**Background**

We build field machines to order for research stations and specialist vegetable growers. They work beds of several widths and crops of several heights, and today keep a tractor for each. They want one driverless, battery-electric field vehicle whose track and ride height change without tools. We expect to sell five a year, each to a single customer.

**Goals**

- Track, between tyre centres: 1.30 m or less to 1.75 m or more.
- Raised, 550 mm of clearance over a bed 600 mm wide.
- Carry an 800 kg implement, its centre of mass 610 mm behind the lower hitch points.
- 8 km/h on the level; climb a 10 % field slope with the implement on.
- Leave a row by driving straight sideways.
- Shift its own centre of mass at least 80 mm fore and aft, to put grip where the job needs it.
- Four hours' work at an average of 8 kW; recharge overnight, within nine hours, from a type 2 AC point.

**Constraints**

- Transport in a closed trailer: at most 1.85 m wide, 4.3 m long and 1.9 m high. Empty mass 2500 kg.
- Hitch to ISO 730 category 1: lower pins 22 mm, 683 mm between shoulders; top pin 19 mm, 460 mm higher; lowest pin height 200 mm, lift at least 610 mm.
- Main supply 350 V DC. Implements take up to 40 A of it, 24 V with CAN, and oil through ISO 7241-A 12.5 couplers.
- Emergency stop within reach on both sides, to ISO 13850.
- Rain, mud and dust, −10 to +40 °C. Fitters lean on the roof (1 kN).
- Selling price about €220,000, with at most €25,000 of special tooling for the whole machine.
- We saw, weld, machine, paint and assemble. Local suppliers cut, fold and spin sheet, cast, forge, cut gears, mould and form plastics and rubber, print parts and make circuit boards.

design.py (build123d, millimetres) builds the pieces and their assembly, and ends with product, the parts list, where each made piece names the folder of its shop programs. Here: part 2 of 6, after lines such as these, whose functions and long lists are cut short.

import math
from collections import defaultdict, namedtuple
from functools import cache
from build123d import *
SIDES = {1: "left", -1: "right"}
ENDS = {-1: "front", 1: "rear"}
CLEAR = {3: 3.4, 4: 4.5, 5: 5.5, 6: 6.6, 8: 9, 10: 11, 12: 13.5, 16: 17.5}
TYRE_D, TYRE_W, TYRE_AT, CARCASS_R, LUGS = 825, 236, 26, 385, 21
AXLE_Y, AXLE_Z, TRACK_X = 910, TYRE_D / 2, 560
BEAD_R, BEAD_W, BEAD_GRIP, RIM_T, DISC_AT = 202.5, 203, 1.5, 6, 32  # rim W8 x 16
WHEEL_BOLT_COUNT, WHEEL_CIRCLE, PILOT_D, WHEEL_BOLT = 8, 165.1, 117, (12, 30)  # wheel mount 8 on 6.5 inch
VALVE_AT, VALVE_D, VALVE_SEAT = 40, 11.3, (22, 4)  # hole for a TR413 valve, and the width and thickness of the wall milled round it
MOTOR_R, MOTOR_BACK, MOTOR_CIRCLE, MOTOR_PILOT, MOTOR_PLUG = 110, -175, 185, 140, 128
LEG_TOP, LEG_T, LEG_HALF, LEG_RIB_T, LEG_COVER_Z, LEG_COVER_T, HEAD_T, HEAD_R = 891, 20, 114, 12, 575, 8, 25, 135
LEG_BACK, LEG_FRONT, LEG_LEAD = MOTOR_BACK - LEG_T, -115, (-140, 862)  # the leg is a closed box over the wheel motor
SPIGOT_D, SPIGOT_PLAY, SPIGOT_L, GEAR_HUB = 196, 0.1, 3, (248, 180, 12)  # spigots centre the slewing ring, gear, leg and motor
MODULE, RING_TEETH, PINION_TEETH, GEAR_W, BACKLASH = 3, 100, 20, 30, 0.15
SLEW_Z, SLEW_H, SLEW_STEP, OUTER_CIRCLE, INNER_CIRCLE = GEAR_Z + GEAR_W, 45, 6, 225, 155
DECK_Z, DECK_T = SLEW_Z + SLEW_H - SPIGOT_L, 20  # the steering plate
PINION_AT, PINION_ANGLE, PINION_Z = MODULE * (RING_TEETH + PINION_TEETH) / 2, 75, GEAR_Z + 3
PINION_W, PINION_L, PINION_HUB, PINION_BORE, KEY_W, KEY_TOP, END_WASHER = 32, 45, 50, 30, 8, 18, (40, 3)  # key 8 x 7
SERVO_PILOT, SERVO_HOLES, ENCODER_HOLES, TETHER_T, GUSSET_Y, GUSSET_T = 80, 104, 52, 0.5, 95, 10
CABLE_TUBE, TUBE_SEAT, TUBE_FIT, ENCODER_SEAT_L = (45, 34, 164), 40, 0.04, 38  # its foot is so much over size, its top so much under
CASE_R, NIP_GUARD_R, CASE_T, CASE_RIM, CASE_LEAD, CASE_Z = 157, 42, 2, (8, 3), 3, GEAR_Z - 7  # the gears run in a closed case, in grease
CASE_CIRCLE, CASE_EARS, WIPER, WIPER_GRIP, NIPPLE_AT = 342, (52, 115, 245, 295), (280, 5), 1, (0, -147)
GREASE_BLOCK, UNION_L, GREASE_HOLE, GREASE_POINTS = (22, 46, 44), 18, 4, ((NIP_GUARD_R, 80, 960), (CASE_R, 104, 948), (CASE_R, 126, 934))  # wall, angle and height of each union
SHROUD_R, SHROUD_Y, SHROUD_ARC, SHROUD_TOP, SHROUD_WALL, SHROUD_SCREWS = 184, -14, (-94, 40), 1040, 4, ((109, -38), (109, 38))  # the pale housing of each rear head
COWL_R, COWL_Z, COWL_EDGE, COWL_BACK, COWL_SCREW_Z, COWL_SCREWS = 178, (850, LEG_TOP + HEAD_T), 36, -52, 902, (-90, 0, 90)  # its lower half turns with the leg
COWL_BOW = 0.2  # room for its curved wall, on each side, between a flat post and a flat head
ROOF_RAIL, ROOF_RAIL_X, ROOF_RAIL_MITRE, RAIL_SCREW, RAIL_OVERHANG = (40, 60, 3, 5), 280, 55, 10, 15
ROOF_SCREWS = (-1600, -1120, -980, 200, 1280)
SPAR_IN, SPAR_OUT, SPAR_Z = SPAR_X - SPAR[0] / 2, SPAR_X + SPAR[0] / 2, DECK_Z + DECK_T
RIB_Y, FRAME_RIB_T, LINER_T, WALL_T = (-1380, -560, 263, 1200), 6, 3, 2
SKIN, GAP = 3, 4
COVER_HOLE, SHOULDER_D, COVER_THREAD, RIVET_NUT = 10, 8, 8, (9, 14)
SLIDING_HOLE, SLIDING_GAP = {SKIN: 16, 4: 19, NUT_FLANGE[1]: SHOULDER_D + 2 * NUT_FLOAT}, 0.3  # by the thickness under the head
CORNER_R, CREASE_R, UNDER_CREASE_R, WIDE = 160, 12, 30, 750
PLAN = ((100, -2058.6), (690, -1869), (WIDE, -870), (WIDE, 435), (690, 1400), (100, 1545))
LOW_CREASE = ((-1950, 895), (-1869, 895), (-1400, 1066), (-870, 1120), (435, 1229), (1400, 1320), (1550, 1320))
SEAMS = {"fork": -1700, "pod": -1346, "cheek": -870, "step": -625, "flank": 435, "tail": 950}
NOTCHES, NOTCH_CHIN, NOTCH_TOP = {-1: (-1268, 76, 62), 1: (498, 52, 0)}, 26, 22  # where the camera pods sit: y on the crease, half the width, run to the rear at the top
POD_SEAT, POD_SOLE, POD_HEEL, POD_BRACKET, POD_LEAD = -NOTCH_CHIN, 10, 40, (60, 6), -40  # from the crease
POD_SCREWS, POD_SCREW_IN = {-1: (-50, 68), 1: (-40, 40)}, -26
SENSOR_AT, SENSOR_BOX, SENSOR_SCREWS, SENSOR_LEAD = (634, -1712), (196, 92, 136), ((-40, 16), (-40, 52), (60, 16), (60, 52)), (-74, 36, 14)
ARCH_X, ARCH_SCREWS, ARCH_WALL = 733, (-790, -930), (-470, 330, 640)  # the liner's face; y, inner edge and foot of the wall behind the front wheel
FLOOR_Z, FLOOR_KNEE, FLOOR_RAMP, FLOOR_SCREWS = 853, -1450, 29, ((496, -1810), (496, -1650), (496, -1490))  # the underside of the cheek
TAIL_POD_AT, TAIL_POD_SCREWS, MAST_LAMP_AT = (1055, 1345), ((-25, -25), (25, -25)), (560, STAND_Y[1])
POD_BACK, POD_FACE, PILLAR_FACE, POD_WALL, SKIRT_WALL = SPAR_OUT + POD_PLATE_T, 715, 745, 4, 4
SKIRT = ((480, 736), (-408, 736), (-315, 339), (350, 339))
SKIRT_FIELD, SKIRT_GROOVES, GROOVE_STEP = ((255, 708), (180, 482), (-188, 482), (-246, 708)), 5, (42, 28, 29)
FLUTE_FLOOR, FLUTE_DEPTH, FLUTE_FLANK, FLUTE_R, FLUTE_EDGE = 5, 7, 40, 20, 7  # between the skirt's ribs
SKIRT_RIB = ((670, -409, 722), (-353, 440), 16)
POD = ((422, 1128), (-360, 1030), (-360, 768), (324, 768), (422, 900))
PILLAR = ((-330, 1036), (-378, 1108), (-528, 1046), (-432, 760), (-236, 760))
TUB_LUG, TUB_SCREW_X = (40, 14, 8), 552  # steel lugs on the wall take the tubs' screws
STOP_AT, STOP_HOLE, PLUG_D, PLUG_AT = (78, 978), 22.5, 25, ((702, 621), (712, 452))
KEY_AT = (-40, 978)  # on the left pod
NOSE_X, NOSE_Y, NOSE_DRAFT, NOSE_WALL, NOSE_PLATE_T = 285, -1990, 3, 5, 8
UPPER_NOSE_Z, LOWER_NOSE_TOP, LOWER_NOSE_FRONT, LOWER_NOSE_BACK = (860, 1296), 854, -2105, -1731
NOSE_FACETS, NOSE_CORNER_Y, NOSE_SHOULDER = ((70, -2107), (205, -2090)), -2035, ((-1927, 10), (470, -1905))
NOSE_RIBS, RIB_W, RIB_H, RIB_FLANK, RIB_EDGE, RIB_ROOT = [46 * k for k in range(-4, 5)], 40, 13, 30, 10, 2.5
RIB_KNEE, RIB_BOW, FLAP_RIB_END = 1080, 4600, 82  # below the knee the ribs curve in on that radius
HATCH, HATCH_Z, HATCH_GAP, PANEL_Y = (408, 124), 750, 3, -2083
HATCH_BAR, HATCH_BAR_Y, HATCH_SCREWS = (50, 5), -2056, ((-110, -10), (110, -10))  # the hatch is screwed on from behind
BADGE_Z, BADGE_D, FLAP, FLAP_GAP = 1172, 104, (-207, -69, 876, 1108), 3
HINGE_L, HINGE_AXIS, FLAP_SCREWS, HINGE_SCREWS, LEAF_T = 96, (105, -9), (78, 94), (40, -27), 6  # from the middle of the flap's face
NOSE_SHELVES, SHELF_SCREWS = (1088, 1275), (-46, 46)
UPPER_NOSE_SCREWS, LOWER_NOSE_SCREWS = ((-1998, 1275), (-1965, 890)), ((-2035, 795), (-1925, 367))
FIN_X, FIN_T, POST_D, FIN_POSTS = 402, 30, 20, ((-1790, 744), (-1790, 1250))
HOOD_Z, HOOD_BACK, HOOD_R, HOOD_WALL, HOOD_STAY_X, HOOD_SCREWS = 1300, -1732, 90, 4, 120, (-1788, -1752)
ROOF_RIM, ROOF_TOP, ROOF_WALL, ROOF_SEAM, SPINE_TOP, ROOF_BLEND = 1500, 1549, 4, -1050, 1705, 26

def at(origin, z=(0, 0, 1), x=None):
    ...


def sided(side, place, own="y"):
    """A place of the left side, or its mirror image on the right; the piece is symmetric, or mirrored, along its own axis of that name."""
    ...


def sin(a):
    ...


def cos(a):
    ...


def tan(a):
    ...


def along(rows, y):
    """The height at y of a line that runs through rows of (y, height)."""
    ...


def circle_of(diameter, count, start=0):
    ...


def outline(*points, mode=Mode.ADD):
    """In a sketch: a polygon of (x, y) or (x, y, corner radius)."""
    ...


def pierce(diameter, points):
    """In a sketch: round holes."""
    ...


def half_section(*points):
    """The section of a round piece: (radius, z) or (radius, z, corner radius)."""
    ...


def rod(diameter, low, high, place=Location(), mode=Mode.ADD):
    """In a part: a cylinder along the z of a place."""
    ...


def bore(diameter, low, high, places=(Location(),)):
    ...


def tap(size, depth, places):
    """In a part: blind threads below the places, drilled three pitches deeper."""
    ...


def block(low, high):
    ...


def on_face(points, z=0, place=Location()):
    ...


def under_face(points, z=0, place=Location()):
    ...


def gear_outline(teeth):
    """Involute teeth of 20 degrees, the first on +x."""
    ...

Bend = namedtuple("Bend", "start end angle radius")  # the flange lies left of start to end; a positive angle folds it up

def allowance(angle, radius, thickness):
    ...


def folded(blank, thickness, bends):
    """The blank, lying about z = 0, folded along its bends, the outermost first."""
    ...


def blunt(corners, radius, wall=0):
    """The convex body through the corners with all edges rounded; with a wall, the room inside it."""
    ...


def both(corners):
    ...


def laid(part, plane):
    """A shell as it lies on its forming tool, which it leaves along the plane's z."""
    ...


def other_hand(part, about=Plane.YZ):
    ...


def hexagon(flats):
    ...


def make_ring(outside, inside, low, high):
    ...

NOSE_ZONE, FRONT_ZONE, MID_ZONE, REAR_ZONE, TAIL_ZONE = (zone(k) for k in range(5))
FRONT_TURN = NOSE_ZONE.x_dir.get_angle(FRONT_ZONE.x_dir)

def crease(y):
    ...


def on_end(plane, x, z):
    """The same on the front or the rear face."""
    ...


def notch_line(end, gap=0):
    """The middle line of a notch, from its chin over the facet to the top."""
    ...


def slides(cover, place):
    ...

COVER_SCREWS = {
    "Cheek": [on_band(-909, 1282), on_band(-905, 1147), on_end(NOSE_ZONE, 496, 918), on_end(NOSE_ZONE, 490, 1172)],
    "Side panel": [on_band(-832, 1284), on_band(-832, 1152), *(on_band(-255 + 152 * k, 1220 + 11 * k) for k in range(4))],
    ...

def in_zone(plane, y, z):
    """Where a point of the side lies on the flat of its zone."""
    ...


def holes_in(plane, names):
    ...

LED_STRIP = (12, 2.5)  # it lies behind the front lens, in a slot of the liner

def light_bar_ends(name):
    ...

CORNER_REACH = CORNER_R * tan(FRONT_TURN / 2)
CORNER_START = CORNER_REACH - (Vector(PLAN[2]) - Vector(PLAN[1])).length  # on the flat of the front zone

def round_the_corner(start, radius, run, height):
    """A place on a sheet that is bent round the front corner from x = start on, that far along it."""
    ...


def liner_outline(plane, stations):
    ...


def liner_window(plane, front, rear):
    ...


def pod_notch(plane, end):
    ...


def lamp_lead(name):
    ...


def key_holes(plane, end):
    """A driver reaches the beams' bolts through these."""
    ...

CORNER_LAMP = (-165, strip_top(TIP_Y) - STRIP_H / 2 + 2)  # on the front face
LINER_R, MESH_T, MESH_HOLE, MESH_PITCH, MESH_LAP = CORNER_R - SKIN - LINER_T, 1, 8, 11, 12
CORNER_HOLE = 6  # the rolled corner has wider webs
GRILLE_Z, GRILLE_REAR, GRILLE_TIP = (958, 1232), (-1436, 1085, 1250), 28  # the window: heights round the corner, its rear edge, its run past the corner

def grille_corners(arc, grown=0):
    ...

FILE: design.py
def front_liner_blank():
    start, arc = CORNER_START, allowance(FRONT_TURN, LINER_R, LINER_T)
    beyond = lambda u: start - arc + CORNER_REACH + u
    tip = beyond(NOSE_ZONE.to_local_coords(on_end(NOSE_ZONE, SPAR_IN + 2.2, 0).position).X)
    low, high, dive = 942, 1333, LOW_CREASE[2][0]
    with BuildSketch() as blank:
        outline((-0.2, along(LOW_CREASE, PLAN[2][1]) + 8), in_zone(FRONT_ZONE, dive, along(LOW_CREASE, dive) + 8), (start + 4, low), (start - arc - 10, low, 5), (start - arc - 30, 903), (tip, 903),
                (tip, high - 3), (start - arc - 10, high), (start + 4, high), (start + 40, crease(-1715) - 8), (-0.2, crease(PLAN[2][1]) - 8))
        pierce(RIVET_NUT[0], holes_in(FRONT_ZONE, COVER_SCREWS) + [(beyond(u), z) for u, z in holes_in(NOSE_ZONE, ["Cheek"])])
        ends = [Vector(in_zone(FRONT_ZONE, p.Y, p.Z)) for p in light_bar_ends("LED strip")]
        SlotCenterPoint((ends[0] + ends[1]) / 2, ends[1] + (ends[1] - ends[0]).normalized() * GAP, LED_STRIP[0] + GAP, mode=Mode.SUBTRACT)
        with Locations((beyond(CORNER_LAMP[0]), CORNER_LAMP[1])):
            SlotOverall(80, 16, mode=Mode.SUBTRACT)
        key_holes(FRONT_ZONE, -1)
        pod_notch(FRONT_ZONE, -1)
        liner_window(FRONT_ZONE, -1340, -950)
        outline(*grille_corners(arc), mode=Mode.SUBTRACT)
    return blank.sketch, LINER_T, [Bend((start - arc / 2, low), (start - arc / 2, high), -FRONT_TURN, LINER_R)]


def make_front_liner(side=1):
    with BuildPart() as liner:
        add(folded(*front_liner_blank()))
    return liner.part if side > 0 else other_hand(liner.part, Plane.XY)


MESH_R = LINER_R - MESH_T
MESH_ARC = allowance(FRONT_TURN, MESH_R, MESH_T)


def mesh_columns():
    """Each column's run round the corner, and the heights of its holes. A web lies on the middle and each end of the bend."""
    _, (knee, low), (rear, foot, _), (_, head, _), (_, high), _ = grille_corners(MESH_ARC)
    count = 2 * round(MESH_ARC / MESH_PITCH / 2)
    runs = ([-MESH_PITCH * (k + 0.5) for k in range(int((rear - CORNER_START) / MESH_PITCH))] + [MESH_ARC * (k + 0.5) / count for k in range(count)]
            + [MESH_ARC + MESH_PITCH * (k + 0.5) for k in range(GRILLE_TIP // MESH_PITCH)])
    edge = lambda run, *heights: along(list(zip((knee, rear), heights)), max(CORNER_START - run, knee))
    return [(run, [z for z in range(low + MESH_PITCH // 2, head, MESH_PITCH) if edge(run, low, foot) < z < edge(run, high, head)]) for run in runs]


def mesh_hole(run):
    return CORNER_HOLE if run > 0 else MESH_HOLE


def mesh_blank(columns):
    with BuildSketch() as blank:
        outline(*grille_corners(MESH_ARC, MESH_LAP))
    holes = [Wire.make_rect(mesh_hole(run), mesh_hole(run), Plane((CORNER_START - run, z, 0))) for run, heights in columns for z in heights]
    line = CORNER_START - MESH_ARC / 2
    return Face(blank.wire(), holes), MESH_T, [Bend((line, GRILLE_Z[0] - MESH_LAP), (line, GRILLE_Z[1] + MESH_LAP), -FRONT_TURN, MESH_R)]


@cache
def make_cheek_mesh(side=1):
    if side < 0:
        return make_cheek_mesh(1).mirror(Plane.XY)
    punches = {size: Box(size, size, 2 * MESH_T) for size in (MESH_HOLE, CORNER_HOLE)}
    holes = [round_the_corner(CORNER_START, MESH_R + MESH_T / 2, run, z) * punches[mesh_hole(run)] for run, heights in mesh_columns() for z in heights]
    with BuildPart() as mesh:
        add(folded(*mesh_blank(())))
        add(holes, clean=False, mode=Mode.SUBTRACT)
    return mesh.part


def make_middle_liner():
    with BuildPart() as liner:
        with BuildSketch():
            liner_outline(MID_ZONE, (SEAMS["cheek"] + 0.2, SEAMS["flank"] - 0.2))
            pierce(RIVET_NUT[0], holes_in(MID_ZONE, COVER_SCREWS))
            pierce(10, [in_zone(MID_ZONE, *lamp_lead("Middle light bar"))])
            key_holes(MID_ZONE, 1)
            for window in ((-790, -600), (-520, -180), (-140, 220)):
                liner_window(MID_ZONE, *window)
        extrude(amount=LINER_T / 2, both=True)
    return liner.part


def make_rear_liner():
    with BuildPart() as liner:
        with BuildSketch():
            liner_outline(REAR_ZONE, (SEAMS["flank"] + 0.2, 1280))
            pierce(RIVET_NUT[0], holes_in(REAR_ZONE, COVER_SCREWS))
            pierce(10, [in_zone(REAR_ZONE, *lamp_lead("Rear light bar"))])
            with Locations(in_zone(REAR_ZONE, *TAIL_POD_AT)):
                RectangleRounded(80, 76, 10, mode=Mode.SUBTRACT)
            liner_window(REAR_ZONE, 520, 860)
            pod_notch(REAR_ZONE, 1)
        extrude(amount=LINER_T / 2, both=True)
    return liner.part


# ---- Sensor housings and pods

CAMERA_FACES = {-1: at((14, 48, 75)), 1: at((0, 70, 16))}  # in the pods, looking sideways
CAMERA_LEADS = {end: (face * Pos(0, -3, -27)).position for end, face in CAMERA_FACES.items()}
POD_KNEE = Vector(0, POD_SEAT + POD_SOLE, POD_LEAD)
TAIL_CAMERA_FACE = at((0, 94, 106))
LIDAR_AT, EYE_AT, SENSOR_WALL, LAMP_STUD = (18, 62), (-47, 60), 8, 24
LIDAR_L, EYE_BODY_L, SENSOR_BACK_R, SENSOR_CUT = 74, 60, 30, 9  # the flat back cuts the round where it still prints


def pod_screws(end):
    return [at((x, POD_SEAT + POD_SOLE, POD_SCREW_IN), (0, 1, 0)) for x in POD_SCREWS[end]]


def pod_back(end):
    """The sloping back of a pod, on which it is printed."""
    _, rise, back = notch_line(end)[-1]
    foot, head = Vector(0, POD_SEAT, -POD_BRACKET[0]), Vector(0, rise - POD_HEEL, back)
    return Plane(foot, x_dir=(1, 0, 0), z_dir=Vector(1, 0, 0).cross(head - foot))


def camera_pod(end, head):
    """A head on a saddle, which fills the notch between two red covers."""
    (_, half, skew), (_, rise, back) = NOTCHES[end], notch_line(end)[-1]
    facet, run = Plane((0, 0, 0), x_dir=(1, 0, 0), z_dir=(0, 1, 1)), rise / cos(45)
    edge = ((0, -40), (0, 0), (skew, run), (skew, run + 40))
    with BuildPart() as pod:
        with BuildSketch(Plane.YZ):
            outline((POD_SEAT, -POD_BRACKET[0]), (rise - POD_HEEL, back), (rise - SKIN, back), (rise - SKIN, -rise, 8), (-SKIN, 0, 8), (POD_SEAT, 0))
        extrude(amount=half + skew + 1, both=True)
        with BuildSketch(facet):
            outline(*((x + way * half, y) for way in (1, -1) for x, y in edge[::way]))
        extrude(amount=100, both=True, mode=Mode.INTERSECT)
        add(head)
        bore(26.4, -28, 10, [CAMERA_FACES[end]])
        bore(CLEAR[6], -POD_SOLE, 0, pod_screws(end))
        bore(13, 0, 60, pod_screws(end))
        way = CAMERA_LEADS[end] - POD_KNEE
        bore(12, 0, way.length + 4, [at(POD_KNEE, way)])
        bore(16, -POD_SOLE, 6, [at(POD_KNEE, (0, 1, 0))])
    return laid(pod.part, pod_back(end))


def make_camera_pod(side=1):
    wedge = blunt([(-36, -27, -3), (52, -27, -3), (-14, 0, 75), (42, 0, 75), (-14, 74, 75), (42, 74, 75), (-22, 86, 40), (50, 86, 40), (-16, 104, -122), (78, 104, -122), (-38, 30, -50), (60, 30, -50)], 4)
    pod = camera_pod(-1, wedge)
    return pod if side > 0 else other_hand(pod)


def make_rear_camera_pod():
    with BuildPart() as head:
        with BuildSketch(Plane.YZ):
            outline((1 - NOTCH_CHIN, -40), (84, -100), (130, -94, 26), (138, 6, 38), (92, 16, 20), (44, 16, 60), (1 - NOTCH_CHIN, 10))
        extrude(amount=29, both=True)
        fillet([edge for face in head.faces().filter_by(Plane.YZ) for edge in face.edges()], 10)
    return camera_pod(1, head.part)


def make_tail_pod():
    """An upright carries a tapered camera head with sunk cheeks, under a visor."""
    half, cheek = 38, 6
    with BuildPart() as pod:
        with BuildSketch(Plane.YZ):
            outline((-66, 0), (158, 0), (150, 104, 3), (140, 104, 3), (140, 84, 3), (120, 84, 3), (120, 98, 4), (112, 106, 4), (74, 106, 4), (50, 50, 6), (50, 20, 3), (-60, 20, 5), (-66, 14))
        extrude(amount=half, both=True)
        with BuildSketch(Plane.YZ.offset(half)):
            outline((58, 16), (114, 16), (114, 46), (58, 46))
            outline((60, 54), (114, 54), (114, 98), (79, 98))
        sunk = extrude(amount=-cheek, taper=45, mode=Mode.PRIVATE)
        add([sunk, sunk.mirror(Plane.YZ)], mode=Mode.SUBTRACT)
        bore(26.4, -28, 10, [TAIL_CAMERA_FACE])
        bore(3.9, 0, 16, on_face(TAIL_POD_SCREWS))
        with BuildSketch(Plane.XZ.offset(-12)):  # a gabled channel takes the cable to the head
            outline((-8, 0), (8, 0), (8, 7), (0, 15), (-8, 7))
        extrude(amount=-88, mode=Mode.SUBTRACT)
        bore(12, 0, 80, on_face([(0, 92)]))
    return pod.part


def make_pod_camera():
    with BuildPart() as camera:
        revolve(half_section((0, -28), (13, -28), (13, 2), (11, 4), (8, 4), (7, 2), (0, 3)), Axis.Z)
    return camera.part


def on_sensor_back(points, depth=0):
    """Places on the inside of the housing's back wall, looking forward."""
    return [at((x, SENSOR_BOX[1] - SENSOR_WALL - depth, z), (0, -1, 0), (1, 0, 0)) for x, z in points]


def sensor_screws():
    return [(x + way * reach, z) for (x, z), reach in ((LIDAR_AT, 28), (EYE_AT, 14)) for way in (-1, 1)]


def sensor_outline(wall=0, floor=0):
    """The outer side leans in under a round shoulder, and the top falls away toward the middle."""
    half, height = SENSOR_BOX[0] / 2 - wall, SENSOR_BOX[2] - wall
    return (-half, floor), (half, floor), (half - 2, height / 2, 200), (half - 14, height, 36 - wall), (-24, height, 50 - wall), (-half, height - 40, 34 - wall)


def make_sensor_housing(side=1):
    depth = SENSOR_BOX[1]
    with BuildPart() as room:
        extrude(half_section(*sensor_outline(SENSOR_WALL, 18)), depth + SENSOR_CUT - SENSOR_WALL, dir=(0, 1, 0))
        fillet(room.edges().group_by(Axis.Y)[-1].sort_by(Axis.Z)[1:], SENSOR_BACK_R - SENSOR_WALL)
        split(bisect_by=Plane.XZ.offset(SENSOR_WALL - depth))
    with BuildPart() as housing:
        extrude(half_section(*sensor_outline()), depth + SENSOR_CUT, dir=(0, 1, 0))
        fillet(housing.edges().group_by(Axis.Y)[-1].sort_by(Axis.Z)[1:], SENSOR_BACK_R)
        split(bisect_by=Plane.XZ.offset(-depth))
        chamfer(housing.edges().group_by(Axis.Y)[0].sort_by(Axis.Z)[1:], 4)
        add(room.part, mode=Mode.SUBTRACT)
        bore(3.9, 0, 14, on_face(SENSOR_SCREWS))
        with BuildSketch(), Locations(SENSOR_LEAD[:2]):  # a teardrop, which prints without support
            Circle(SENSOR_LEAD[2] / 2)
            Rectangle(SENSOR_LEAD[2] / 2, SENSOR_LEAD[2] / 2, rotation=-135, align=Align.MIN)
        extrude(amount=22, mode=Mode.SUBTRACT)
        bore(CLEAR[4], -SENSOR_WALL, 0, on_sensor_back(sensor_screws()))
    return housing.part if side > 0 else other_hand(housing.part)


def make_lidar():
    with BuildPart() as lidar:
        with BuildSketch():
            RectangleRounded(84, 72, 7)
        extrude(amount=LIDAR_L)
        chamfer(lidar.edges().group_by(Axis.Z)[-1], 3)
        add(block((-33, -27, LIDAR_L - 2), (33, 27, LIDAR_L)), mode=Mode.SUBTRACT)
        bore(4, 0, 10, on_face([(-28, 0), (28, 0)]))
    return lidar.part


def make_front_camera():
    with BuildPart() as camera:
        with BuildSketch():
            RectangleRounded(42, 42, 5)
        extrude(amount=EYE_BODY_L)
        revolve(Pos(0, 0, EYE_BODY_L) * half_section((0, 0), (15, 0), (15, 16), (11, 16), (10, 13), (0, 15)), Axis.Z)
        bore(4, 0, 10, on_face([(-14, 0), (14, 0)]))
    return camera.part


def make_beacon():
    ribs = [(radius, z + rise) for z in range(56, 140, 8) for radius, rise in ((31, 0), (29.5, 2), (31, 4))]
    with BuildPart() as beacon:
        revolve(half_section((0, -LAMP_STUD), (6, -LAMP_STUD), (6, 0), (24, 0), (22, 40), (31, 42), *ribs, (31, 146, 5), (0, 146)), Axis.Z)
    return beacon.part


def make_antenna():
    with BuildPart() as antenna:
        revolve(half_section((0, -LAMP_STUD), (6, -LAMP_STUD), (6, 0), (55, 0), (55, 18, 6), (30, 42, 20), (0, 44)), Axis.Z)
    return antenna.part


# ======================================================================= tubs between the wheels

TUB_DRAFT = 3


def drafted(face, x, back=POD_BACK - 40):
    """Corners of a tub: its face (y, z) at x, and the same grown by the draft further in."""
    wire = Wire.make_polygon(face).offset_2d((x - back) * tan(TUB_DRAFT), Kind.INTERSECTION)
    return [(x, y, z) for y, z in face] + [(back, v.X, v.Y) for v in wire.vertices()]


def arch_rib(top, foot, height, wall):
    """A wedge on a tub's front wall. Its facet runs from top (x, y, z) down to foot (y, z) at the back of the tub, and stands so high."""
    (x, y, z), back = top, POD_BACK - 30
    return blunt([(x, y + 8, z), (x, y + 40, z), (x - 1.5 * height, y - height, z), (back, y - height - 12, z + 12), (back, y + 40, z + 12),
                  (back, foot[0] + 40, foot[1]), (back, foot[0] + 8, foot[1]), (back, foot[0] - height - 8, foot[1] + 1.5 * height)], 8, wall)


def pod_body(wall=0):
    main = blunt(drafted(POD, POD_FACE), 12, wall)
    pillar = drafted(PILLAR, POD_FACE + 4, POD_BACK - 45)
    pillar += [(PILLAR_FACE, y, z) for y, z in ((-272, 762), (-426, 762), (-520, 1042), (-380, 1100), (-356, 1040))]
    return main + blunt(pillar, 9, wall)


def flute(line, wall):
    """The U-shaped hollow between two ribs."""
    with BuildLine() as path:
        FilletPolyline(*line, radius=FLUTE_R)
    half = lambda depth: FLUTE_FLOOR / 2 + (FLUTE_DEPTH - depth) * tan(FLUTE_FLANK) + wall / cos(FLUTE_FLANK)
    return Solid.make_loft([Plane.YZ.offset(WIDE - depth) * path.wire().offset_2d(half(depth)) for depth in (FLUTE_DEPTH + wall, wall - 1)], ruled=True)


def skirt_body(wall=0):
    tub, flutes = blunt(drafted(SKIRT, WIDE), 12, wall) + arch_rib(*SKIRT_RIB, wall), [flute(line, wall) for line in skirt_grooves()]
    with BuildPart() as body:
        add(tub)
        add(flutes, mode=Mode.SUBTRACT)
        fillet([edge for wire in body.faces().filter_by(Plane.YZ).sort_by(Axis.X)[-1].inner_wires() for edge in wire.edges()], FLUTE_EDGE - wall)
    return body.solid()


def on_tub(corners, face, k, share):
    """A place near the rim of a tub, a share of the way along the wall that follows its corner k."""
    start, end = (Vector(TUB_SCREW_X, *corners[j % len(corners)]) for j in (k, k + 1))
    flat, out = (end - start).normalized().cross(Vector(1, 0, 0)), Vector(1, 0, 0)
    return at(start + (end - start) * share + flat * (face - TUB_SCREW_X) * tan(TUB_DRAFT), flat + out * tan(TUB_DRAFT), out - flat * tan(TUB_DRAFT))


TUB_SCREWS = {"Skirt": [on_tub(SKIRT, WIDE, k, share) for k in (0, 2) for share in (0.2, 0.85)],
              "Pod": [on_tub(POD, POD_FACE, 0, 0.75), on_tub(POD, POD_FACE, 4, 0.25), on_tub(POD, POD_FACE, 4, 0.75), on_tub(PILLAR, POD_FACE + 4, 2, 0.85)]}


TUB_BOX = block((POD_BACK + 1, -700, 200), (900, 700, 1300))


@cache
def make_pod(side=1):
    with BuildPart() as pod:
        add(pod_body())
        add(pod_body(POD_WALL), mode=Mode.SUBTRACT)
        add(TUB_BOX, mode=Mode.INTERSECT)
        bore(STOP_HOLE, -10, 1, [at((POD_FACE, *spot), (1, 0, 0)) for spot in [STOP_AT] + [KEY_AT] * (side > 0)])
        bore(COVER_HOLE, -8, 1, TUB_SCREWS["Pod"])
    return laid(pod.part, Plane.YZ) if side > 0 else other_hand(laid(pod.part, Plane.YZ))


def skirt_grooves():
    """The middle lines (y, z) of the U-shaped flutes."""
    rear, down, front = GROOVE_STEP
    return [[(y + k * (rear if y > 0 else -front) * (1 if z > 600 else 0.82), z - k * down * (z < 600)) for y, z in SKIRT_FIELD] for k in range(SKIRT_GROOVES)]


def plug_places():
    """On the front wall of the skirt."""
    (a, high), (b, low) = SKIRT[1:3]
    flat = Vector(0, low - high, a - b).normalized()
    out = flat * cos(TUB_DRAFT) + Vector(sin(TUB_DRAFT), 0, 0)
    return [at(Vector(x, along(((low, b), (high, a)), z), z) + flat * (WIDE - x) * tan(TUB_DRAFT), out) for x, z in PLUG_AT]


@cache
def make_skirt(side=1):
    with BuildPart() as skirt:
        add(skirt_body())
        add(skirt_body(SKIRT_WALL), mode=Mode.SUBTRACT)
        add(TUB_BOX, mode=Mode.INTERSECT)
        bore(COVER_HOLE, -8, 1, TUB_SCREWS["Skirt"])
        bore(PLUG_D, -10, 1, plug_places())
    return laid(skirt.part, Plane.YZ) if side > 0 else other_hand(make_skirt(1))


def make_tub_lug():
    width, beyond, thickness = TUB_LUG
    root = round(POD_BACK - TUB_SCREW_X + (POD_WALL + thickness) * sin(TUB_DRAFT), 1)
    with BuildPart() as lug:
        with BuildSketch():
            outline((root, -width / 2), (beyond, -width / 2, 10), (beyond, width / 2, 10), (root, width / 2))
            pierce(6, [(0, 0)])
        extrude(amount=-thickness)
    return lug.part


def make_service_plug():
    with BuildPart() as plug:
        revolve(half_section((0, -9), (12, -9), (12.6, -7), (12.6, 0), (20, 0), (19, 3), (13, 4), (12, 2), (0, 2)), Axis.Z)
    return plug.part


def make_stop_switch():
    with BuildPart() as switch:
        with BuildSketch():
            RectangleRounded(80, 66, 12)
        extrude(amount=14)
        with BuildSketch(Plane.XY.offset(2)):
            RectangleRounded(72, 58, 9)
        extrude(amount=12, mode=Mode.SUBTRACT)
        rod(22, -18, 0)
        rod(19, -55, -18)
        bore(12, -6, 2)
        bore(16, -12, -6)
    return switch.part


def make_stop_knob():
    with BuildPart() as knob:
        revolve(half_section((0, -12), (8, -12), (8, -6), (6, -6), (6, 2), (9, 2), (9, 8), (17, 9), (17, 13, 2), (0, 16)), Axis.Z)
    return knob.part


def make_key_switch():
    with BuildPart() as switch:
        revolve(half_section((0, -55), (9.5, -55), (9.5, -18), (11, -18), (11, 0), (15, 0), (15, 8, 2), (8, 8), (8, 12, 1), (0, 12)), Axis.Z)
        add(block((-1, -4.5, -8), (1, 4.5, 12)), mode=Mode.SUBTRACT)
    return switch.part


def make_panel_nut(size, flats, height):
    with BuildPart() as nut:
        extrude(hexagon(flats), height)
        bore(size, 0, height)
    return nut.part


# ======================================================================= nose, hood and roof

def nose_x(y):
    return NOSE_X + (y - NOSE_Y) * tan(NOSE_DRAFT)


def on_nose_side(y, z):
    return at((nose_x(y), y, z), (cos(NOSE_DRAFT), -sin(NOSE_DRAFT), 0), (sin(NOSE_DRAFT), cos(NOSE_DRAFT), 0))


def on_nose_front(x, z):
    (a, front), (b, back) = NOSE_FACETS
    if abs(x) <= a:
        return at((x, front, z), (0, -1, 0), (1, 0, 0))
    return at((x, along(NOSE_FACETS, abs(x)), z), (math.copysign(back - front, x), a - b, 0), (b - a, math.copysign(back - front, x), 0))


def nose_rib(x, wall=0):
    half = lambda z: RIB_W / 2 - z * tan(RIB_FLANK) - wall / cos(RIB_FLANK)
    flank = [(half(-wall - 2), -wall - 2, 0), (half(RIB_H - wall), RIB_H - wall, RIB_EDGE - wall)]
    section = half_section(*flank, *((-u, z, radius) for u, z, radius in flank[::-1]))
    with BuildPart() as rib:
        extrude(section, UPPER_NOSE_Z[1] + 40 - RIB_KNEE, dir=(0, 1, 0))
        revolve(section, Axis((0, 0, -RIB_BOW), (1, 0, 0)), math.degrees((RIB_KNEE - UPPER_NOSE_Z[0] + 40) / RIB_BOW))
    return on_nose_front(x, RIB_KNEE) * rib.part


def upper_nose_body(wall=0):
    (neck, blend), (reach, back), (low, high) = *NOSE_SHOULDER, (UPPER_NOSE_Z[0] - 30, UPPER_NOSE_Z[1] + 30)
    half = [(*NOSE_FACETS[0], 0), (*NOSE_FACETS[1], 0), (nose_x(NOSE_CORNER_Y), NOSE_CORNER_Y, 16), (nose_x(neck), neck, blend), (reach, back, 16), (reach + 5, back + 65, 16)]
    ribs = [nose_rib(x, wall) for x in NOSE_RIBS]
    on_front = lambda p: abs(p.X) < NOSE_RIBS[-1] and abs(abs(p.X) - NOSE_FACETS[0][0]) > 0.1 and Plane(on_nose_front(p.X, 0)).contains(p, 0.01)
    with BuildPart() as body:
        with BuildSketch(Plane.XY.offset(low)):
            outline(*half, *((-x, y, radius) for x, y, radius in half[::-1]))
            if wall:
                offset(amount=-wall)
        extrude(amount=high - low, dir=(0, 0, 1))
        add(ribs)
        add(block((-500, -2200, low + 1), (500, -1800, high - 1)), mode=Mode.INTERSECT)
        if not wall:
            fillet([edge for edge in body.edges() if on_front(edge @ 0.5) and edge.length > 100], RIB_ROOT)
    return body.solid()


UPPER_NOSE_BOX = block((-FIN_X + 2, -2200, UPPER_NOSE_Z[0]), (FIN_X - 2, -1900, UPPER_NOSE_Z[1]))


FLAP_SIZE, FLAP_AT = (FLAP[1] - FLAP[0], FLAP[3] - FLAP[2]), (sum(FLAP[:2]) / 2, sum(FLAP[2:]) / 2)
FLAP_PLACE, BADGE_PLACE = on_nose_front(*FLAP_AT), on_nose_front(0, BADGE_Z) * Pos(0, 0, RIB_H)


def flap_opening():
    with BuildSketch() as sketch:
        with Locations(FLAP_AT):
            RectangleRounded(*FLAP_SIZE, 6.5)
    return sketch.sketch


def upper_nose_screws():
    return [sided(side, on_nose_side(*p)) for side in SIDES for p in UPPER_NOSE_SCREWS] + [on_nose_front(x, NOSE_SHELVES[1]) * Pos(0, 0, RIB_H) for x in SHELF_SCREWS]


def flap_screws():
    return [(way * FLAP_SCREWS[0] / 2, FLAP_SCREWS[1]) for way in (-1, 1)]


def make_upper_nose():
    with BuildPart() as nose:
        add(upper_nose_body())
        add(upper_nose_body(NOSE_WALL), mode=Mode.SUBTRACT)
        add(UPPER_NOSE_BOX, mode=Mode.INTERSECT)
        extrude(Plane.XZ.offset(2050) * flap_opening(), 100, dir=(0, -1, 0), mode=Mode.SUBTRACT)
        bore(COVER_HOLE, -8, 1, upper_nose_screws() + [BADGE_PLACE])
    return laid(nose.part, Plane.XZ)


def make_charge_flap():
    half, top, low = FLAP_SIZE[0] / 2 - FLAP_GAP, FLAP_SIZE[1] / 2 - GAP, FLAP_GAP - FLAP_SIZE[1] / 2
    ribs = [FLAP_PLACE.inverse() * nose_rib(x) for x in NOSE_RIBS if FLAP[0] < x < FLAP[1]]
    with BuildPart() as flap:
        add(block((-half - 5, low - 5, -NOSE_WALL), (half + 5, top + 5, 0)))
        add(ribs)
        add(block((-half - 5, FLAP_RIB_END, 0), (half + 5, top + 5, 2 * RIB_H)), mode=Mode.SUBTRACT)
        with BuildSketch():
            grip = ((-22, low, 4), (-14, low + 8, 6), (14, low + 8, 6), (22, low, 4))  # for a finger
            outline((-half, top, 5), (-half, low, 5), *grip, (half, low, 5), (half, top, 5))
            pierce(CLEAR[4], flap_screws())
        extrude(amount=2 * RIB_H, both=True, mode=Mode.INTERSECT)
        split(bisect_by=Plane.XY.offset(-NOSE_WALL))
    return flap.part


KNUCKLE = at((0, *HINGE_AXIS), (-1, 0, 0))


def hinge_screws():
    """They go down into the nose shelf."""
    return [at((way * HINGE_SCREWS[0] / 2, HINGE_AXIS[0], HINGE_SCREWS[1]), (0, 1, 0)) for way in (-1, 1)]


def make_hinge_base():
    (y, z), half = HINGE_AXIS, HINGE_L / 2
    with BuildPart() as base:
        add(block((-half, y - 4, z - 26), (half, y, z - 4.5)))
        add(block((-half / 2, y - 4, z - 5), (half / 2, y, z - 2)))
        rod(7.6, -half / 2, half / 2, KNUCKLE)
        bore(4.06, -half, half, [KNUCKLE])
        bore(CLEAR[4], -4, 0, hinge_screws())
    return base.part


def make_hinge_leaf():  # its tails meet the base when it is open
    (y, z), half = HINGE_AXIS, HINGE_L / 2
    with BuildPart() as leaf:
        add(block((-half, y - 19, -NOSE_WALL - LEAF_T), (half, y - 4.5, -NOSE_WALL)))
        for low, high in ((-half, -half / 2 - 0.1), (half / 2 + 0.1, half)):
            add(block((low, y - 5, z), (high, y + 7, -NOSE_WALL)))
            rod(7.6, low, high, KNUCKLE)
        rod(4, -half, half, KNUCKLE)
        bore(4, -LEAF_T, 0, on_face(flap_screws(), -NOSE_WALL))
    return leaf.part


BADGE_SECTION = ((0, 0), (BADGE_D / 2, 0), (BADGE_D / 2, 8), (BADGE_D / 2 - 4, 12), (BADGE_D / 2 - 13, 12), (BADGE_D / 2 - 17, 17), (0, 17))


def make_badge():
    with BuildPart() as badge:
        revolve(half_section(*BADGE_SECTION), Axis.Z)
        tap(6, 10, under_face([(0, 0)]))
    return badge.part


def seam_of(body, first, second):
    """The edges of a body where the skins of two others meet."""
    return [edge for edge in body.edges() if all(other.shell().distance_to(edge @ 0.5) < 0.01 for other in (first, second))]


@cache
def lower_nose_body(wall=0):
    """Two posts, a brow and a chin frame its sunk, kinked panel."""
    side = lambda y, z: (nose_x(y), y, z)
    hull = blunt(both([(214, LOWER_NOSE_FRONT, 822), (214, LOWER_NOSE_FRONT, 515), side(-2080, 822), side(-2080, 525), side(-1925, 262), side(-1680, 243), side(-1680, 907), side(-2005, 900),
                       (205, -1945, 247), (274, -1680, 231), (210, -2030, 900)]), 14, wall)
    panel = blunt(both([(260, y, z) for y, z in ((PANEL_Y, 860), (PANEL_Y, 517), (-1896, 204), (-1800, 204), (-1800, 860))]), 12, wall)
    frame = blunt(both([(190, -2160, 792), (190, -2160, 307), (168, -1940, 777), (168, -1940, 387)]), 16, -wall)
    recess = (frame - panel).solid()
    recess = recess.fillet(5 + wall, seam_of(recess, frame, panel))
    body = (hull - recess).solid()
    return body.fillet(10 - wall, seam_of(body, hull, frame))


LOWER_NOSE_BOX = block((-400, -2200, 200), (400, LOWER_NOSE_BACK, LOWER_NOSE_TOP))
DRAINS, DRAIN = (-120, -40, 40, 120), (44, 16, 274)

VENT_FIELD, VENT_D, VENT_PITCH = (-1988, -1880, 470, 826), 7, 14


def hatch_opening():
    with BuildSketch() as sketch:
        with Locations((0, HATCH_Z)):
            RectangleRounded(*HATCH, 6.5)
    return sketch.sketch


def nose_vents():
    front, rear, low, high = VENT_FIELD
    rows = enumerate(range(low, high, VENT_PITCH))
    return [sided(side, on_nose_side(y, z)) for k, z in rows for y in range(front + k % 2 * VENT_PITCH // 2, rear, VENT_PITCH) for side in SIDES]


def lower_nose_screws():
    return [sided(side, on_nose_side(*p)) for side in SIDES for p in LOWER_NOSE_SCREWS]


def drain_sketch():
    with BuildSketch() as sketch:
        with Locations(*((x, DRAIN[2]) for x in DRAINS)):
            RectangleRounded(*DRAIN[:2], 5)
    return sketch.sketch


def make_lower_nose():
    with BuildPart() as nose:
        add(lower_nose_body())
        add(lower_nose_body(NOSE_WALL), mode=Mode.SUBTRACT)
        add(LOWER_NOSE_BOX, mode=Mode.INTERSECT)
        extrude(Plane.XZ.offset(2060) * hatch_opening(), 60, dir=(0, -1, 0), mode=Mode.SUBTRACT)
        extrude(Plane.XZ.offset(1930) * drain_sketch(), 60, dir=(0, -1, 0), mode=Mode.SUBTRACT)
        bore(COVER_HOLE, -8, 1, lower_nose_screws())
        bore(VENT_D, -8, 1, nose_vents())
    return laid(nose.part, Plane.XZ)


def make_nose_hatch():
    half, rise = (size / 2 - HATCH_GAP for size in HATCH)
    with BuildPart() as hatch:
        add(lower_nose_body())
        add(lower_nose_body(NOSE_WALL), mode=Mode.SUBTRACT)
        add(block((-half, -2200, HATCH_Z - rise), (half, -2060, HATCH_Z + rise)), mode=Mode.INTERSECT)
    return laid(hatch.part, Plane.XZ)


HOOD_CROWN = ((-1800, 1466), (-1600, 1482))  # y and z of the core's flat top


def hood_body(wall=0):
    core = both([(312, -1600, 1150), (303, -1850, 1160), (218, -1975, 1165), (70, -2022, 1168), (312, -1600, 1325), (303, -1850, 1312), (218, -1975, 1305), (70, -2022, 1303),
                 (215, -1912, 1392), (70, -1945, 1398), (304, -1790, 1414), (311, -1600, 1422), (205, *HOOD_CROWN[0]), (255, *HOOD_CROWN[1])])
    return ConvexPolyhedron(core, align=None, mode=Mode.PRIVATE).solid().offset_3d([], HOOD_R - wall)


HOOD_BOX = block((-450, -2200, HOOD_Z), (450, HOOD_BACK, 1700))


def on_hood(x, y):
    (a, low), (b, high) = HOOD_CROWN
    return at((x, y, along(HOOD_CROWN, y)), (0, low - high, b - a), (1, 0, 0)) * Pos(0, 0, HOOD_R)


def hood_screws():
    return [on_hood(side * HOOD_STAY_X, y) for side in SIDES for y in HOOD_SCREWS]


def make_hood():
    with BuildPart() as hood:
        add(hood_body())
        add(hood_body(HOOD_WALL), mode=Mode.SUBTRACT)
        add(HOOD_BOX, mode=Mode.INTERSECT)
        bore(COVER_HOLE, -8, 1, hood_screws())
    return laid(hood.part, Plane.XZ)


def roof_body(wall=0):
    deck = both([(436, -1755, 1450), (436, 1440, 1450), (430, -1728, ROOF_RIM), (430, 1412, ROOF_RIM), (385, -1685, ROOF_TOP), (385, 1370, ROOF_TOP)])
    hump = both([(250, -1690, 1520), (250, -1180, 1520), (185, -1640, 1592), (185, -1260, 1598)])
    spine = both([(250, -1020, 1520), (250, 690, 1520), (200, -950, SPINE_TOP), (200, 630, SPINE_TOP)])
    body = blunt(deck, 40, wall).fuse(blunt(hump, 24, wall), blunt(spine, 36, wall)).solid()
    level = body.edges().filter_by(lambda edge: all(abs((edge @ k).Z - ROOF_TOP + wall) < 0.01 for k in (0, 0.5, 1)))
    return body.fillet(ROOF_BLEND + wall, [edge for edge in level if abs((edge @ 0.5).X) < 300 and -1680 < (edge @ 0.5).Y < 800])


ROOF_BOXES = {-1: block((-450, -1800, ROOF_RIM), (450, ROOF_SEAM - GAP / 2, 1800)), 1: block((-450, ROOF_SEAM + GAP / 2, ROOF_RIM), (450, 1500, 1800))}


def roof_screws(end):
    return on_face([(side * ROOF_RAIL_X, y) for side in SIDES for y in ROOF_SCREWS if (y - ROOF_SEAM) * end > 0], ROOF_TOP)


def make_roof(end):
    with BuildPart() as roof:
        add(roof_body())
        add(roof_body(ROOF_WALL), mode=Mode.SUBTRACT)
        add(ROOF_BOXES[end], mode=Mode.INTERSECT)
        for place in roof_screws(end):
            bore(SLIDING_HOLE[ROOF_WALL] if slides(f"{ENDS[end].title()} roof", place) else COVER_HOLE, -8, 1, [place])
    return roof.part


def make_fin():
    with BuildPart() as fin:
        with BuildSketch():
            outline((-1934, 855, 20), (-1802, 706, 8), (-1772, 706, 8), (-1772, 830, 10), (HOOD_BACK, 860, 8), (HOOD_BACK, 1500, 5), (-1800, 1478, 200), (-1934, 1345, 110))
            pierce(COVER_HOLE, FIN_POSTS)
        extrude(amount=FIN_T / 2, both=True)
    return fin.part


# ======================================================================= wheel, drive and leg

def make_tyre():
    half, seat, top = TYRE_W / 2, BEAD_W / 2, TYRE_D / 2
    mirrored = lambda points: [*points, *((r, -z, *radius) for r, z, *radius in points[::-1])]
    carcass = ((BEAD_R - BEAD_GRIP, seat - 20), (BEAD_R - BEAD_GRIP, seat - 6.5), (BEAD_R + 5, seat), (228, seat), (244, seat + 10), (295, half + 2, 160), (360, half - 12), (374, half - 28), (381, half - 48), (CARCASS_R, 30))
    room = ((BEAD_R - 5, seat - 20), (BEAD_R, seat - 20), (250, seat - 4), (300, half - 12), (354, half - 28), (CARCASS_R - 14, 30))
    with BuildPart() as lug:
        with BuildSketch(Plane.YZ.offset(330)):
            outline((-44, half), (2, half), (8, 86), (26, 58), (52, 36), (66, 14), (70, -14), (32, -17), (27, 8), (12, 28), (-18, 52), (-38, 82))
        extrude(amount=100)
        extrude(half_section(*mirrored(((338, half - 16), (342, half - 3), (top + 5, half - 7))), (372, -68), (372, 68)), 100, both=True, mode=Mode.INTERSECT)
        Sphere(top, rotation=(0, 0, 180), mode=Mode.INTERSECT)
    with BuildPart() as tyre:
        revolve(half_section(*mirrored(carcass)), Axis.Z)
        for first in range(6):
            add([Rot(0, 0, 180 * (k + 0.25) / LUGS) * (lug.solid().mirror(Plane.XY) if k % 2 else lug.solid()) for k in range(first, 2 * LUGS, 6)])
        revolve(half_section(*mirrored(room)), Axis.Z, mode=Mode.SUBTRACT)
    return tyre.part


RIM_DEPTH = {"outer": BEAD_W / 2 + TYRE_AT - DISC_AT, "inner": BEAD_W / 2 - TYRE_AT + DISC_AT}
RIM_WELL, WHEEL_BOLTS = 174, circle_of(WHEEL_CIRCLE, WHEEL_BOLT_COUNT, 22.5)


def rim_line(half):
    """The inside of a rim half, from the pilot hole to the lip: (radius, z)."""
    depth, seat = RIM_DEPTH[half], BEAD_R - RIM_T
    with BuildLine() as line:
        FilletPolyline((PILOT_D / 2 + 0.1, 0), (RIM_WELL, 0), (RIM_WELL + 4, depth - 36), (seat, depth - 30), (seat, depth), (220, depth), (222.5, depth + 8), radius=[14, 12, 6, 12, 6])
    return line.wire()


VALVE_PLACE = at((RIM_WELL + 4 * VALVE_AT / (RIM_DEPTH["outer"] - 36), 0, VALVE_AT), (36 - RIM_DEPTH["outer"], 0, 4))


def make_rim_half(half):
    with BuildPart() as rim:
        revolve(Plane.XZ * Face(rim_line(half).offset_2d(RIM_T, side=Side.RIGHT)), Axis.Z)
        bore(CLEAR[WHEEL_BOLT[0]], -RIM_T, 0, on_face(WHEEL_BOLTS))
        if half == "outer":
            bore(VALVE_D, -8, 2, [VALVE_PLACE])
            bore(VALVE_SEAT[0], -8, -VALVE_SEAT[1], [VALVE_PLACE])
    return rim.part


def make_valve():
    with BuildPart() as valve:
        revolve(half_section((0, -7), (5.8, -7), (5.8, 2), (4, 14), (4, 32), (0, 32)), Axis.Z)
    return valve.part


HUB_FACE, HUB_THREAD = DISC_AT - RIM_T, 26


def make_hub_drum():
    """Ring gear and output of the planetary hub, with its sunk cover; the planets are left out"""
    pilot = PILOT_D / 2 - 0.1
    with BuildPart() as drum:
        revolve(half_section((65, -69), (108, -69), (108, 10), (125, 12), (125, HUB_FACE), (pilot, HUB_FACE), (pilot, 34), (pilot - 1, 35), (52, 35), (49, 29), (0, 29),
                             (0, 21), (13, 21), (13, -2), (58, -2), (58, -6), (65, -6)), Axis.Z)
        bore(WHEEL_BOLT[0], -HUB_THREAD, 0, on_face(WHEEL_BOLTS, HUB_FACE))
        for place in on_face(circle_of(68, 6), 29):
            extrude(place * hexagon(10), 4)
    return drum.part


def make_hub_spindle():
    with BuildPart() as spindle:
        revolve(half_section((12.55, -85), (MOTOR_R, -85), (MOTOR_R, -71), (50, -71), (50, -66), (42.5, -66), (42.5, -4), (12.55, -4)), Axis.Z)
    return spindle.part


def make_bearing_cone():
    with BuildPart() as cone:
        revolve(half_section((42.5, 0), (58, 0), (53, 29), (42.5, 29)), Axis.Z)
    return cone.part


def make_bearing_cup():
    with BuildPart() as cup:
        revolve(half_section((58.05, 0), (65, 0), (65, 29), (53.05, 29)), Axis.Z)
    return cup.part


MOTOR_BOLTS = circle_of(MOTOR_CIRCLE, 8, 22.5)


def make_wheel_stator():
    with BuildPart() as stator:
        revolve(half_section((12.55, MOTOR_BACK - 8), (MOTOR_PILOT / 2 - 0.1, MOTOR_BACK - 8), (MOTOR_PILOT / 2 - 0.1, MOTOR_BACK), (MOTOR_R, MOTOR_BACK), (MOTOR_R, -85), (66, -85), (66, -160), (12.55, -160)), Axis.Z)
        add(block((-30, MOTOR_R - 8, -150), (30, MOTOR_PLUG + 18, -100)))
        bore(12, MOTOR_BACK, MOTOR_BACK + 24, on_face(MOTOR_BOLTS))
    return stator.part


def make_wheel_rotor():
    with BuildPart() as rotor:
        revolve(half_section((0, -224), (12.5, -224), (12.5, -159), (30, -159), (30, -155), (65, -155), (65, -92), (30, -92), (30, -86), (12.5, -86), (12.5, 20), (0, 20)), Axis.Z)
    return rotor.part


def make_wheel_brake():
    with BuildPart() as brake:
        revolve(half_section((13, MOTOR_BACK - 8), (62, MOTOR_BACK - 8), (62, -211), (58, -215), (13, -215)), Axis.Z)
    return brake.part


def make_resolver():
    with BuildPart() as resolver:
        revolve(half_section((13, -215), (35, -215), (35, -227), (32, -230), (0, -230), (0, -226), (13, -226)), Axis.Z)
    return resolver.part


def make_hub_plate():
    height = LEG_TOP - AXLE_Z
    with BuildPart() as plate:
        with BuildSketch():
            outline((-LEG_HALF, -LEG_HALF, 70), (LEG_HALF, -LEG_HALF, 70), (LEG_HALF, height), (-LEG_HALF, height))
            pierce(MOTOR_PILOT, [(0, 0)])
            pierce(CLEAR[12], MOTOR_BOLTS)
        extrude(amount=LEG_T / 2, both=True)
    return plate.part


def make_leg_rib():
    with BuildPart() as rib:
        with BuildSketch():
            outline((LEG_BACK, LEG_TOP), (LEG_BACK, 370), (MOTOR_BACK + 10, 370, 8), (LEG_FRONT, 440, 40), (LEG_FRONT, 805, 60), (-55, 876, 5), (-55, LEG_TOP))
        extrude(amount=LEG_RIB_T / 2, both=True)
    return rib.part


def make_leg_back():
    with BuildPart() as back:
        with BuildSketch():
            outline((-LEG_HALF, LEG_COVER_Z), (LEG_HALF, LEG_COVER_Z), (LEG_HALF, LEG_TOP), (-LEG_HALF, LEG_TOP))
            with Locations((0, LEG_LEAD[1] - 16)):
                SlotOverall(50, 36, rotation=90, mode=Mode.SUBTRACT)
        extrude(amount=LEG_COVER_T / 2, both=True)
    return back.part


RING_BOLTS = circle_of(OUTER_CIRCLE, 8, 22.5)
DECK_BOLTS = circle_of(INNER_CIRCLE, 8, 22.5)


def make_leg_head():
    with BuildPart() as head:
        with BuildSketch():
            outline((LEG_BACK - 8, -HEAD_R, 20), (HEAD_R, -HEAD_R, HEAD_R - 2), (HEAD_R, HEAD_R, HEAD_R - 2), (LEG_BACK - 8, HEAD_R, 20))
            pierce(TUBE_SEAT, [(0, 0)])
            pierce(CLEAR[12], RING_BOLTS)
        extrude(amount=HEAD_T / 2, both=True)
        bore(SPIGOT_D, HEAD_T / 2 - SPIGOT_L, HEAD_T / 2)
    return head.part


def cable_tube_ends():
    """The turned foot and top, each from its end face to its shoulder: (radius, z)."""
    (outside, _, length), foot, top = CABLE_TUBE, (TUBE_SEAT + TUBE_FIT) / 2, (TUBE_SEAT - TUBE_FIT) / 2
    return ([(foot - 1, 0), (foot, 1), (foot, HEAD_T - SPIGOT_L), (outside / 2, HEAD_T - SPIGOT_L)],
            [(top - 1, length), (top, length - 1), (top, length - ENCODER_SEAT_L), (outside / 2, length - ENCODER_SEAT_L)])


def make_cable_tube():
    (_, inside, length), (foot, top) = CABLE_TUBE, cable_tube_ends()
    with BuildPart() as tube:
        revolve(half_section((inside / 2, 0), *foot, *top[::-1], (inside / 2, length)), Axis.Z)
    return tube.part


def make_tube_bush():
    bore_r, rim = CABLE_TUBE[1] / 2, TUBE_SEAT / 2 - 0.5
    with BuildPart() as bush:
        revolve(half_section((13, -8), (bore_r - 0.5, -8), (bore_r + 0.3, -6), (bore_r + 0.3, 0), (rim, 0), (rim, 3, 1), (13, 3, 2)), Axis.Z)
    return bush.part


def gear_hub_ends():
    """The spigot for the leg's head, and the one for the gear and the slewing ring, each from its end face to the flange's rim."""
    (outside, _, height), radius, top = GEAR_HUB, (SPIGOT_D - SPIGOT_PLAY) / 2, GEAR_W + SPIGOT_L + 1
    return ([(radius - 0.5, 0.3 - height - SPIGOT_L), (radius, 0.8 - height - SPIGOT_L), (radius, -height), (outside / 2, -height)],
            [(radius - 1, top), (radius, top - 1), (radius, 0), (outside / 2, 0)])


def make_gear_hub():
    lower, upper = gear_hub_ends()
    with BuildPart() as hub:
        revolve(half_section((GEAR_HUB[1] / 2, lower[0][1]), *lower, *upper[::-1], (GEAR_HUB[1] / 2, upper[0][1])), Axis.Z)
        bore(CLEAR[12], -GEAR_HUB[2], 0, on_face(RING_BOLTS))
    return hub.part


def make_ring_gear():
    with BuildPart() as gear:
        with BuildSketch():
            add(gear_outline(RING_TEETH))
            pierce(SPIGOT_D, [(0, 0)])
            pierce(CLEAR[12], RING_BOLTS)
        extrude(amount=GEAR_W)
    return gear.part


def make_pinion():
    with BuildPart() as pinion:
        extrude(gear_outline(PINION_TEETH), PINION_W, dir=(0, 0, 1))
        rod(PINION_HUB, PINION_W, PINION_L)
        bore(PINION_BORE, 0, PINION_L)
        add(block((0, -KEY_W / 2, 0), (KEY_TOP + 0.3, KEY_W / 2, PINION_L)), mode=Mode.SUBTRACT)
    return pinion.part


def make_end_washer():  # clamps the pinion against the shaft's shoulder
    return make_ring(END_WASHER[0], CLEAR[8], 0, END_WASHER[1])


SERVO_XY = (PINION_AT * cos(PINION_ANGLE), PINION_AT * sin(PINION_ANGLE))
CASE_SCREWS = [circle_of(CASE_CIRCLE, 1, angle)[0] for angle in CASE_EARS]
CASE_TOP = DECK_Z - CASE_T - CASE_RIM[1]


def band_arc(radius):
    """How far the band round the gear or the pinion is rolled, so that its straight ends meet the other's."""
    own, other = (math.hypot(r + CASE_T, CASE_LEAD) for r in (radius, CASE_R + NIP_GUARD_R - radius))
    mouth = math.acos((own ** 2 + PINION_AT ** 2 - other ** 2) / (2 * own * PINION_AT)) + math.asin(CASE_LEAD / own)
    return round(360 - 2 * math.degrees(mouth) - 0.05, 1)


def band_blank(radius):
    arc, height = allowance(band_arc(radius), radius, CASE_T), CASE_TOP - CASE_Z
    with BuildSketch() as blank:
        outline((-CASE_LEAD, 0), (arc + CASE_LEAD, 0), (arc + CASE_LEAD, height), (-CASE_LEAD, height))
    return blank.sketch, CASE_T, [Bend((arc / 2, height), (arc / 2, 0), band_arc(radius), radius)]


def band_centre(radius):
    return (0, 0) if radius == CASE_R else SERVO_XY


def band_place(radius):
    turn = PINION_ANGLE + (90 if radius == CASE_R else -90) + band_arc(radius) / 2
    return Pos(*band_centre(radius), CASE_Z) * Rot(0, 0, turn) * Rot(90, 0, 0) * Pos(0, 0, -radius - CASE_T / 2)


UNIONS = [Pos(*band_centre(radius), z) * Rot(0, 0, angle) * at((radius + CASE_T, 0, 0), (1, 0, 0)) for radius, angle, z in GREASE_POINTS]
GREASE_PLACE = Pos(*CASE_SCREWS[0], CASE_TOP) * Rot(0, 0, CASE_EARS[0])
GREASE_OUTLETS = [at((GREASE_BLOCK[0] / 2, y, 10 - GREASE_BLOCK[2]), (1, 0, 0), (0, 0, 1)) for y in (15, 0, -15)]


def make_band(radius):
    with BuildPart() as rolled:
        add(folded(*band_blank(radius)))
        bore(GREASE_HOLE, -2 * CASE_T, 1, [band_place(radius).inverse() * union for union, point in zip(UNIONS, GREASE_POINTS) if point[0] == radius])
    return rolled.part


def make_hose_union():
    with BuildPart() as union:
        rod(10, 0, UNION_L)
        extrude(Pos(0, 0, 4) * hexagon(13), 8)
        bore(GREASE_HOLE, 0, UNION_L)
    return union.part


def make_grease_distributor():
    """It hangs on one of the case's screws, with its back to the band."""
    (depth, width, height), union = GREASE_BLOCK, make_hose_union()
    with BuildPart() as distributor:
        Box(*GREASE_BLOCK, align=(Align.CENTER, Align.CENTER, Align.MAX))
        add([block((depth / 2 - 1.5, y - 0.7, -height), (depth / 2, y + 0.7, 0)) for y in (-7.5, 7.5)], mode=Mode.SUBTRACT)
        add([outlet * union for outlet in GREASE_OUTLETS])
        rod(6.5, 0, 12, at((depth / 2, 0, -14), (1, 0, 0)))
        bore(CLEAR[6], -height, 0)
    return distributor.part


SHROUD_PLANE = Plane(Pos(0, SHROUD_Y) * Rot(0, 0, sum(SHROUD_ARC) / 2 - 45))


def make_steering_shroud():
    outer, inner, top, end = SHROUD_R, SHROUD_R - SHROUD_WALL, SHROUD_TOP, SHROUD_R * sin(45 - (SHROUD_ARC[1] - SHROUD_ARC[0]) / 2)
    section = half_section((outer - 5, CASE_Z), (outer, CASE_Z + 30, 100), (outer, SPAR_Z + 2, 12), (outer - 18, top), (146, top), (146, top - SHROUD_WALL), (inner - 16, top - SHROUD_WALL),
                           (inner, SPAR_Z, 8), (inner, CASE_Z + 30, 96), (inner - 5, CASE_Z))
    with BuildPart() as shroud:
        revolve(SHROUD_PLANE.location * Rot(0, 0, -45) * section, Axis(SHROUD_PLANE.location), 180)
        add(SHROUD_PLANE.location * block((end, end, 900), (200, 200, 1100)), mode=Mode.INTERSECT)
        with BuildSketch(Plane.XY.offset(SPAR_Z)):
            outline((98, -52, 6), (150, -52), (150, 52), (98, 52, 6))
        extrude(amount=top - SPAR_Z)
        bore(CLEAR[6], SPAR_Z, top, on_face(SHROUD_SCREWS))
    return laid(shroud.part, SHROUD_PLANE)


COWL_PLANE = Plane((0, 0, COWL_Z[1]), x_dir=(1, 0, 0), z_dir=(0, 0, -1))


def cowl_radius(z, wall=0):
    return COWL_R + (z - COWL_Z[1]) * tan(TUB_DRAFT) - wall / cos(TUB_DRAFT)


def cowl_body(wall=0):
    low, high = COWL_Z[0] + wall, COWL_Z[1] + 40
    half = [(cowl_radius(low, wall), low, COWL_EDGE - wall), (cowl_radius(high, wall), high, 0)]
    with BuildPart() as body:
        revolve(Rot(0, 0, -90) * half_section((0, low), *half, (0, high)), Axis.Z, 180)
        extrude(Rot(0, 0, 90) * half_section(*half, *((-r, z, radius) for r, z, radius in half[::-1])), 60 - COWL_BACK, dir=(-1, 0, 0))
    return body.solid()


def cowl_screws():
    return [Rot(0, 0, angle) * at((cowl_radius(COWL_SCREW_Z), 0, COWL_SCREW_Z), (cos(TUB_DRAFT), 0, -sin(TUB_DRAFT))) for angle in COWL_SCREWS]


def make_leg_cowl():
    with BuildPart() as cowl:
        add(cowl_body())
        add(cowl_body(SKIN), mode=Mode.SUBTRACT)
        add(block((COWL_BACK, -200, 800), (200, 200, COWL_Z[1])), mode=Mode.INTERSECT)
        bore(COVER_HOLE, -2 * SKIN, SKIN, cowl_screws())
    return laid(cowl.part, COWL_PLANE)


STUDS = {"Cowl post": (16, round(cowl_radius(COWL_SCREW_Z, SKIN) - HEAD_R - 8 * tan(TUB_DRAFT) - COWL_BOW, 1)), "Liner post": (16, ARCH_X - SKIN - 2 * TRACK_X + SPAR_IN),
         "Floor post": (16, SPAR_Z - FLOOR_Z - SKIN), "Hatch boss": (40, HATCH_BAR_Y - PANEL_Y - NOSE_WALL)}  # diameter and length


def make_stud(name):
    diameter, length = STUDS[name]
    with BuildPart() as stud:
        rod(diameter, -length, 0)
        tap(6, 14, [Location()])
    return stud.part


def case_plan(beyond, mode=Mode.ADD):
    """In a sketch: the room of both gears, grown by so much."""
    for centre, radius in (((0, 0), CASE_R), (SERVO_XY, NIP_GUARD_R)):
        with Locations(centre):
            Circle(radius + beyond, mode=mode)


def case_flange():
    """In a sketch: the outline of the rim and the lid."""
    case_plan(CASE_RIM[0])
    with Locations(*CASE_SCREWS):
        Circle(11)
    pierce(CLEAR[6], CASE_SCREWS)


def make_case_floor():
    with BuildPart() as floor:
        with BuildSketch():
            case_plan(2 * CASE_T)
            pierce(GEAR_HUB[0] + 4, [(0, 0)])
        extrude(amount=CASE_T)
    return floor.part


def make_case_rim():
    with BuildPart() as rim:
        with BuildSketch():
            case_flange()
            case_plan(0, Mode.SUBTRACT)
        extrude(amount=CASE_RIM[1])
    return rim.part


def make_case_lid():  # bedded in sealant
    with BuildPart() as lid:
        with BuildSketch():
            case_flange()
            pierce(SPIGOT_D + 4, [(0, 0)])
            pierce(SERVO_PILOT + 2, [SERVO_XY])
            pierce(8, [NIPPLE_AT])
        extrude(amount=CASE_T)
    return lid.part


def make_case_wiper():  # greased felt, which rubs on the gear's hub
    return make_ring(WIPER[0], GEAR_HUB[0] - 2 * WIPER_GRIP, 0, WIPER[1])


def make_grease_nipple():  # DIN 71412 A M6
    with BuildPart() as nipple:
        extrude(hexagon(7), 3)
        revolve(half_section((0, -5.5), (3, -5.5), (3, 3), (2.2, 4), (2.2, 5.5), (3.25, 7), (2, 10), (0, 10)), Axis.Z)
        bore(2, -5.5, 8)
    return nipple.part


def make_slew_outer():
    seat = SPIGOT_D / 2
    with BuildPart() as ring:
        revolve(half_section((seat, 0), (127.5, 0), (127.5, 38), (seat, 38), (seat, 27), (seat + 5, 22), (seat, 17)), Axis.Z)
        bore(12, 0, 26, on_face(RING_BOLTS))
    return ring.part
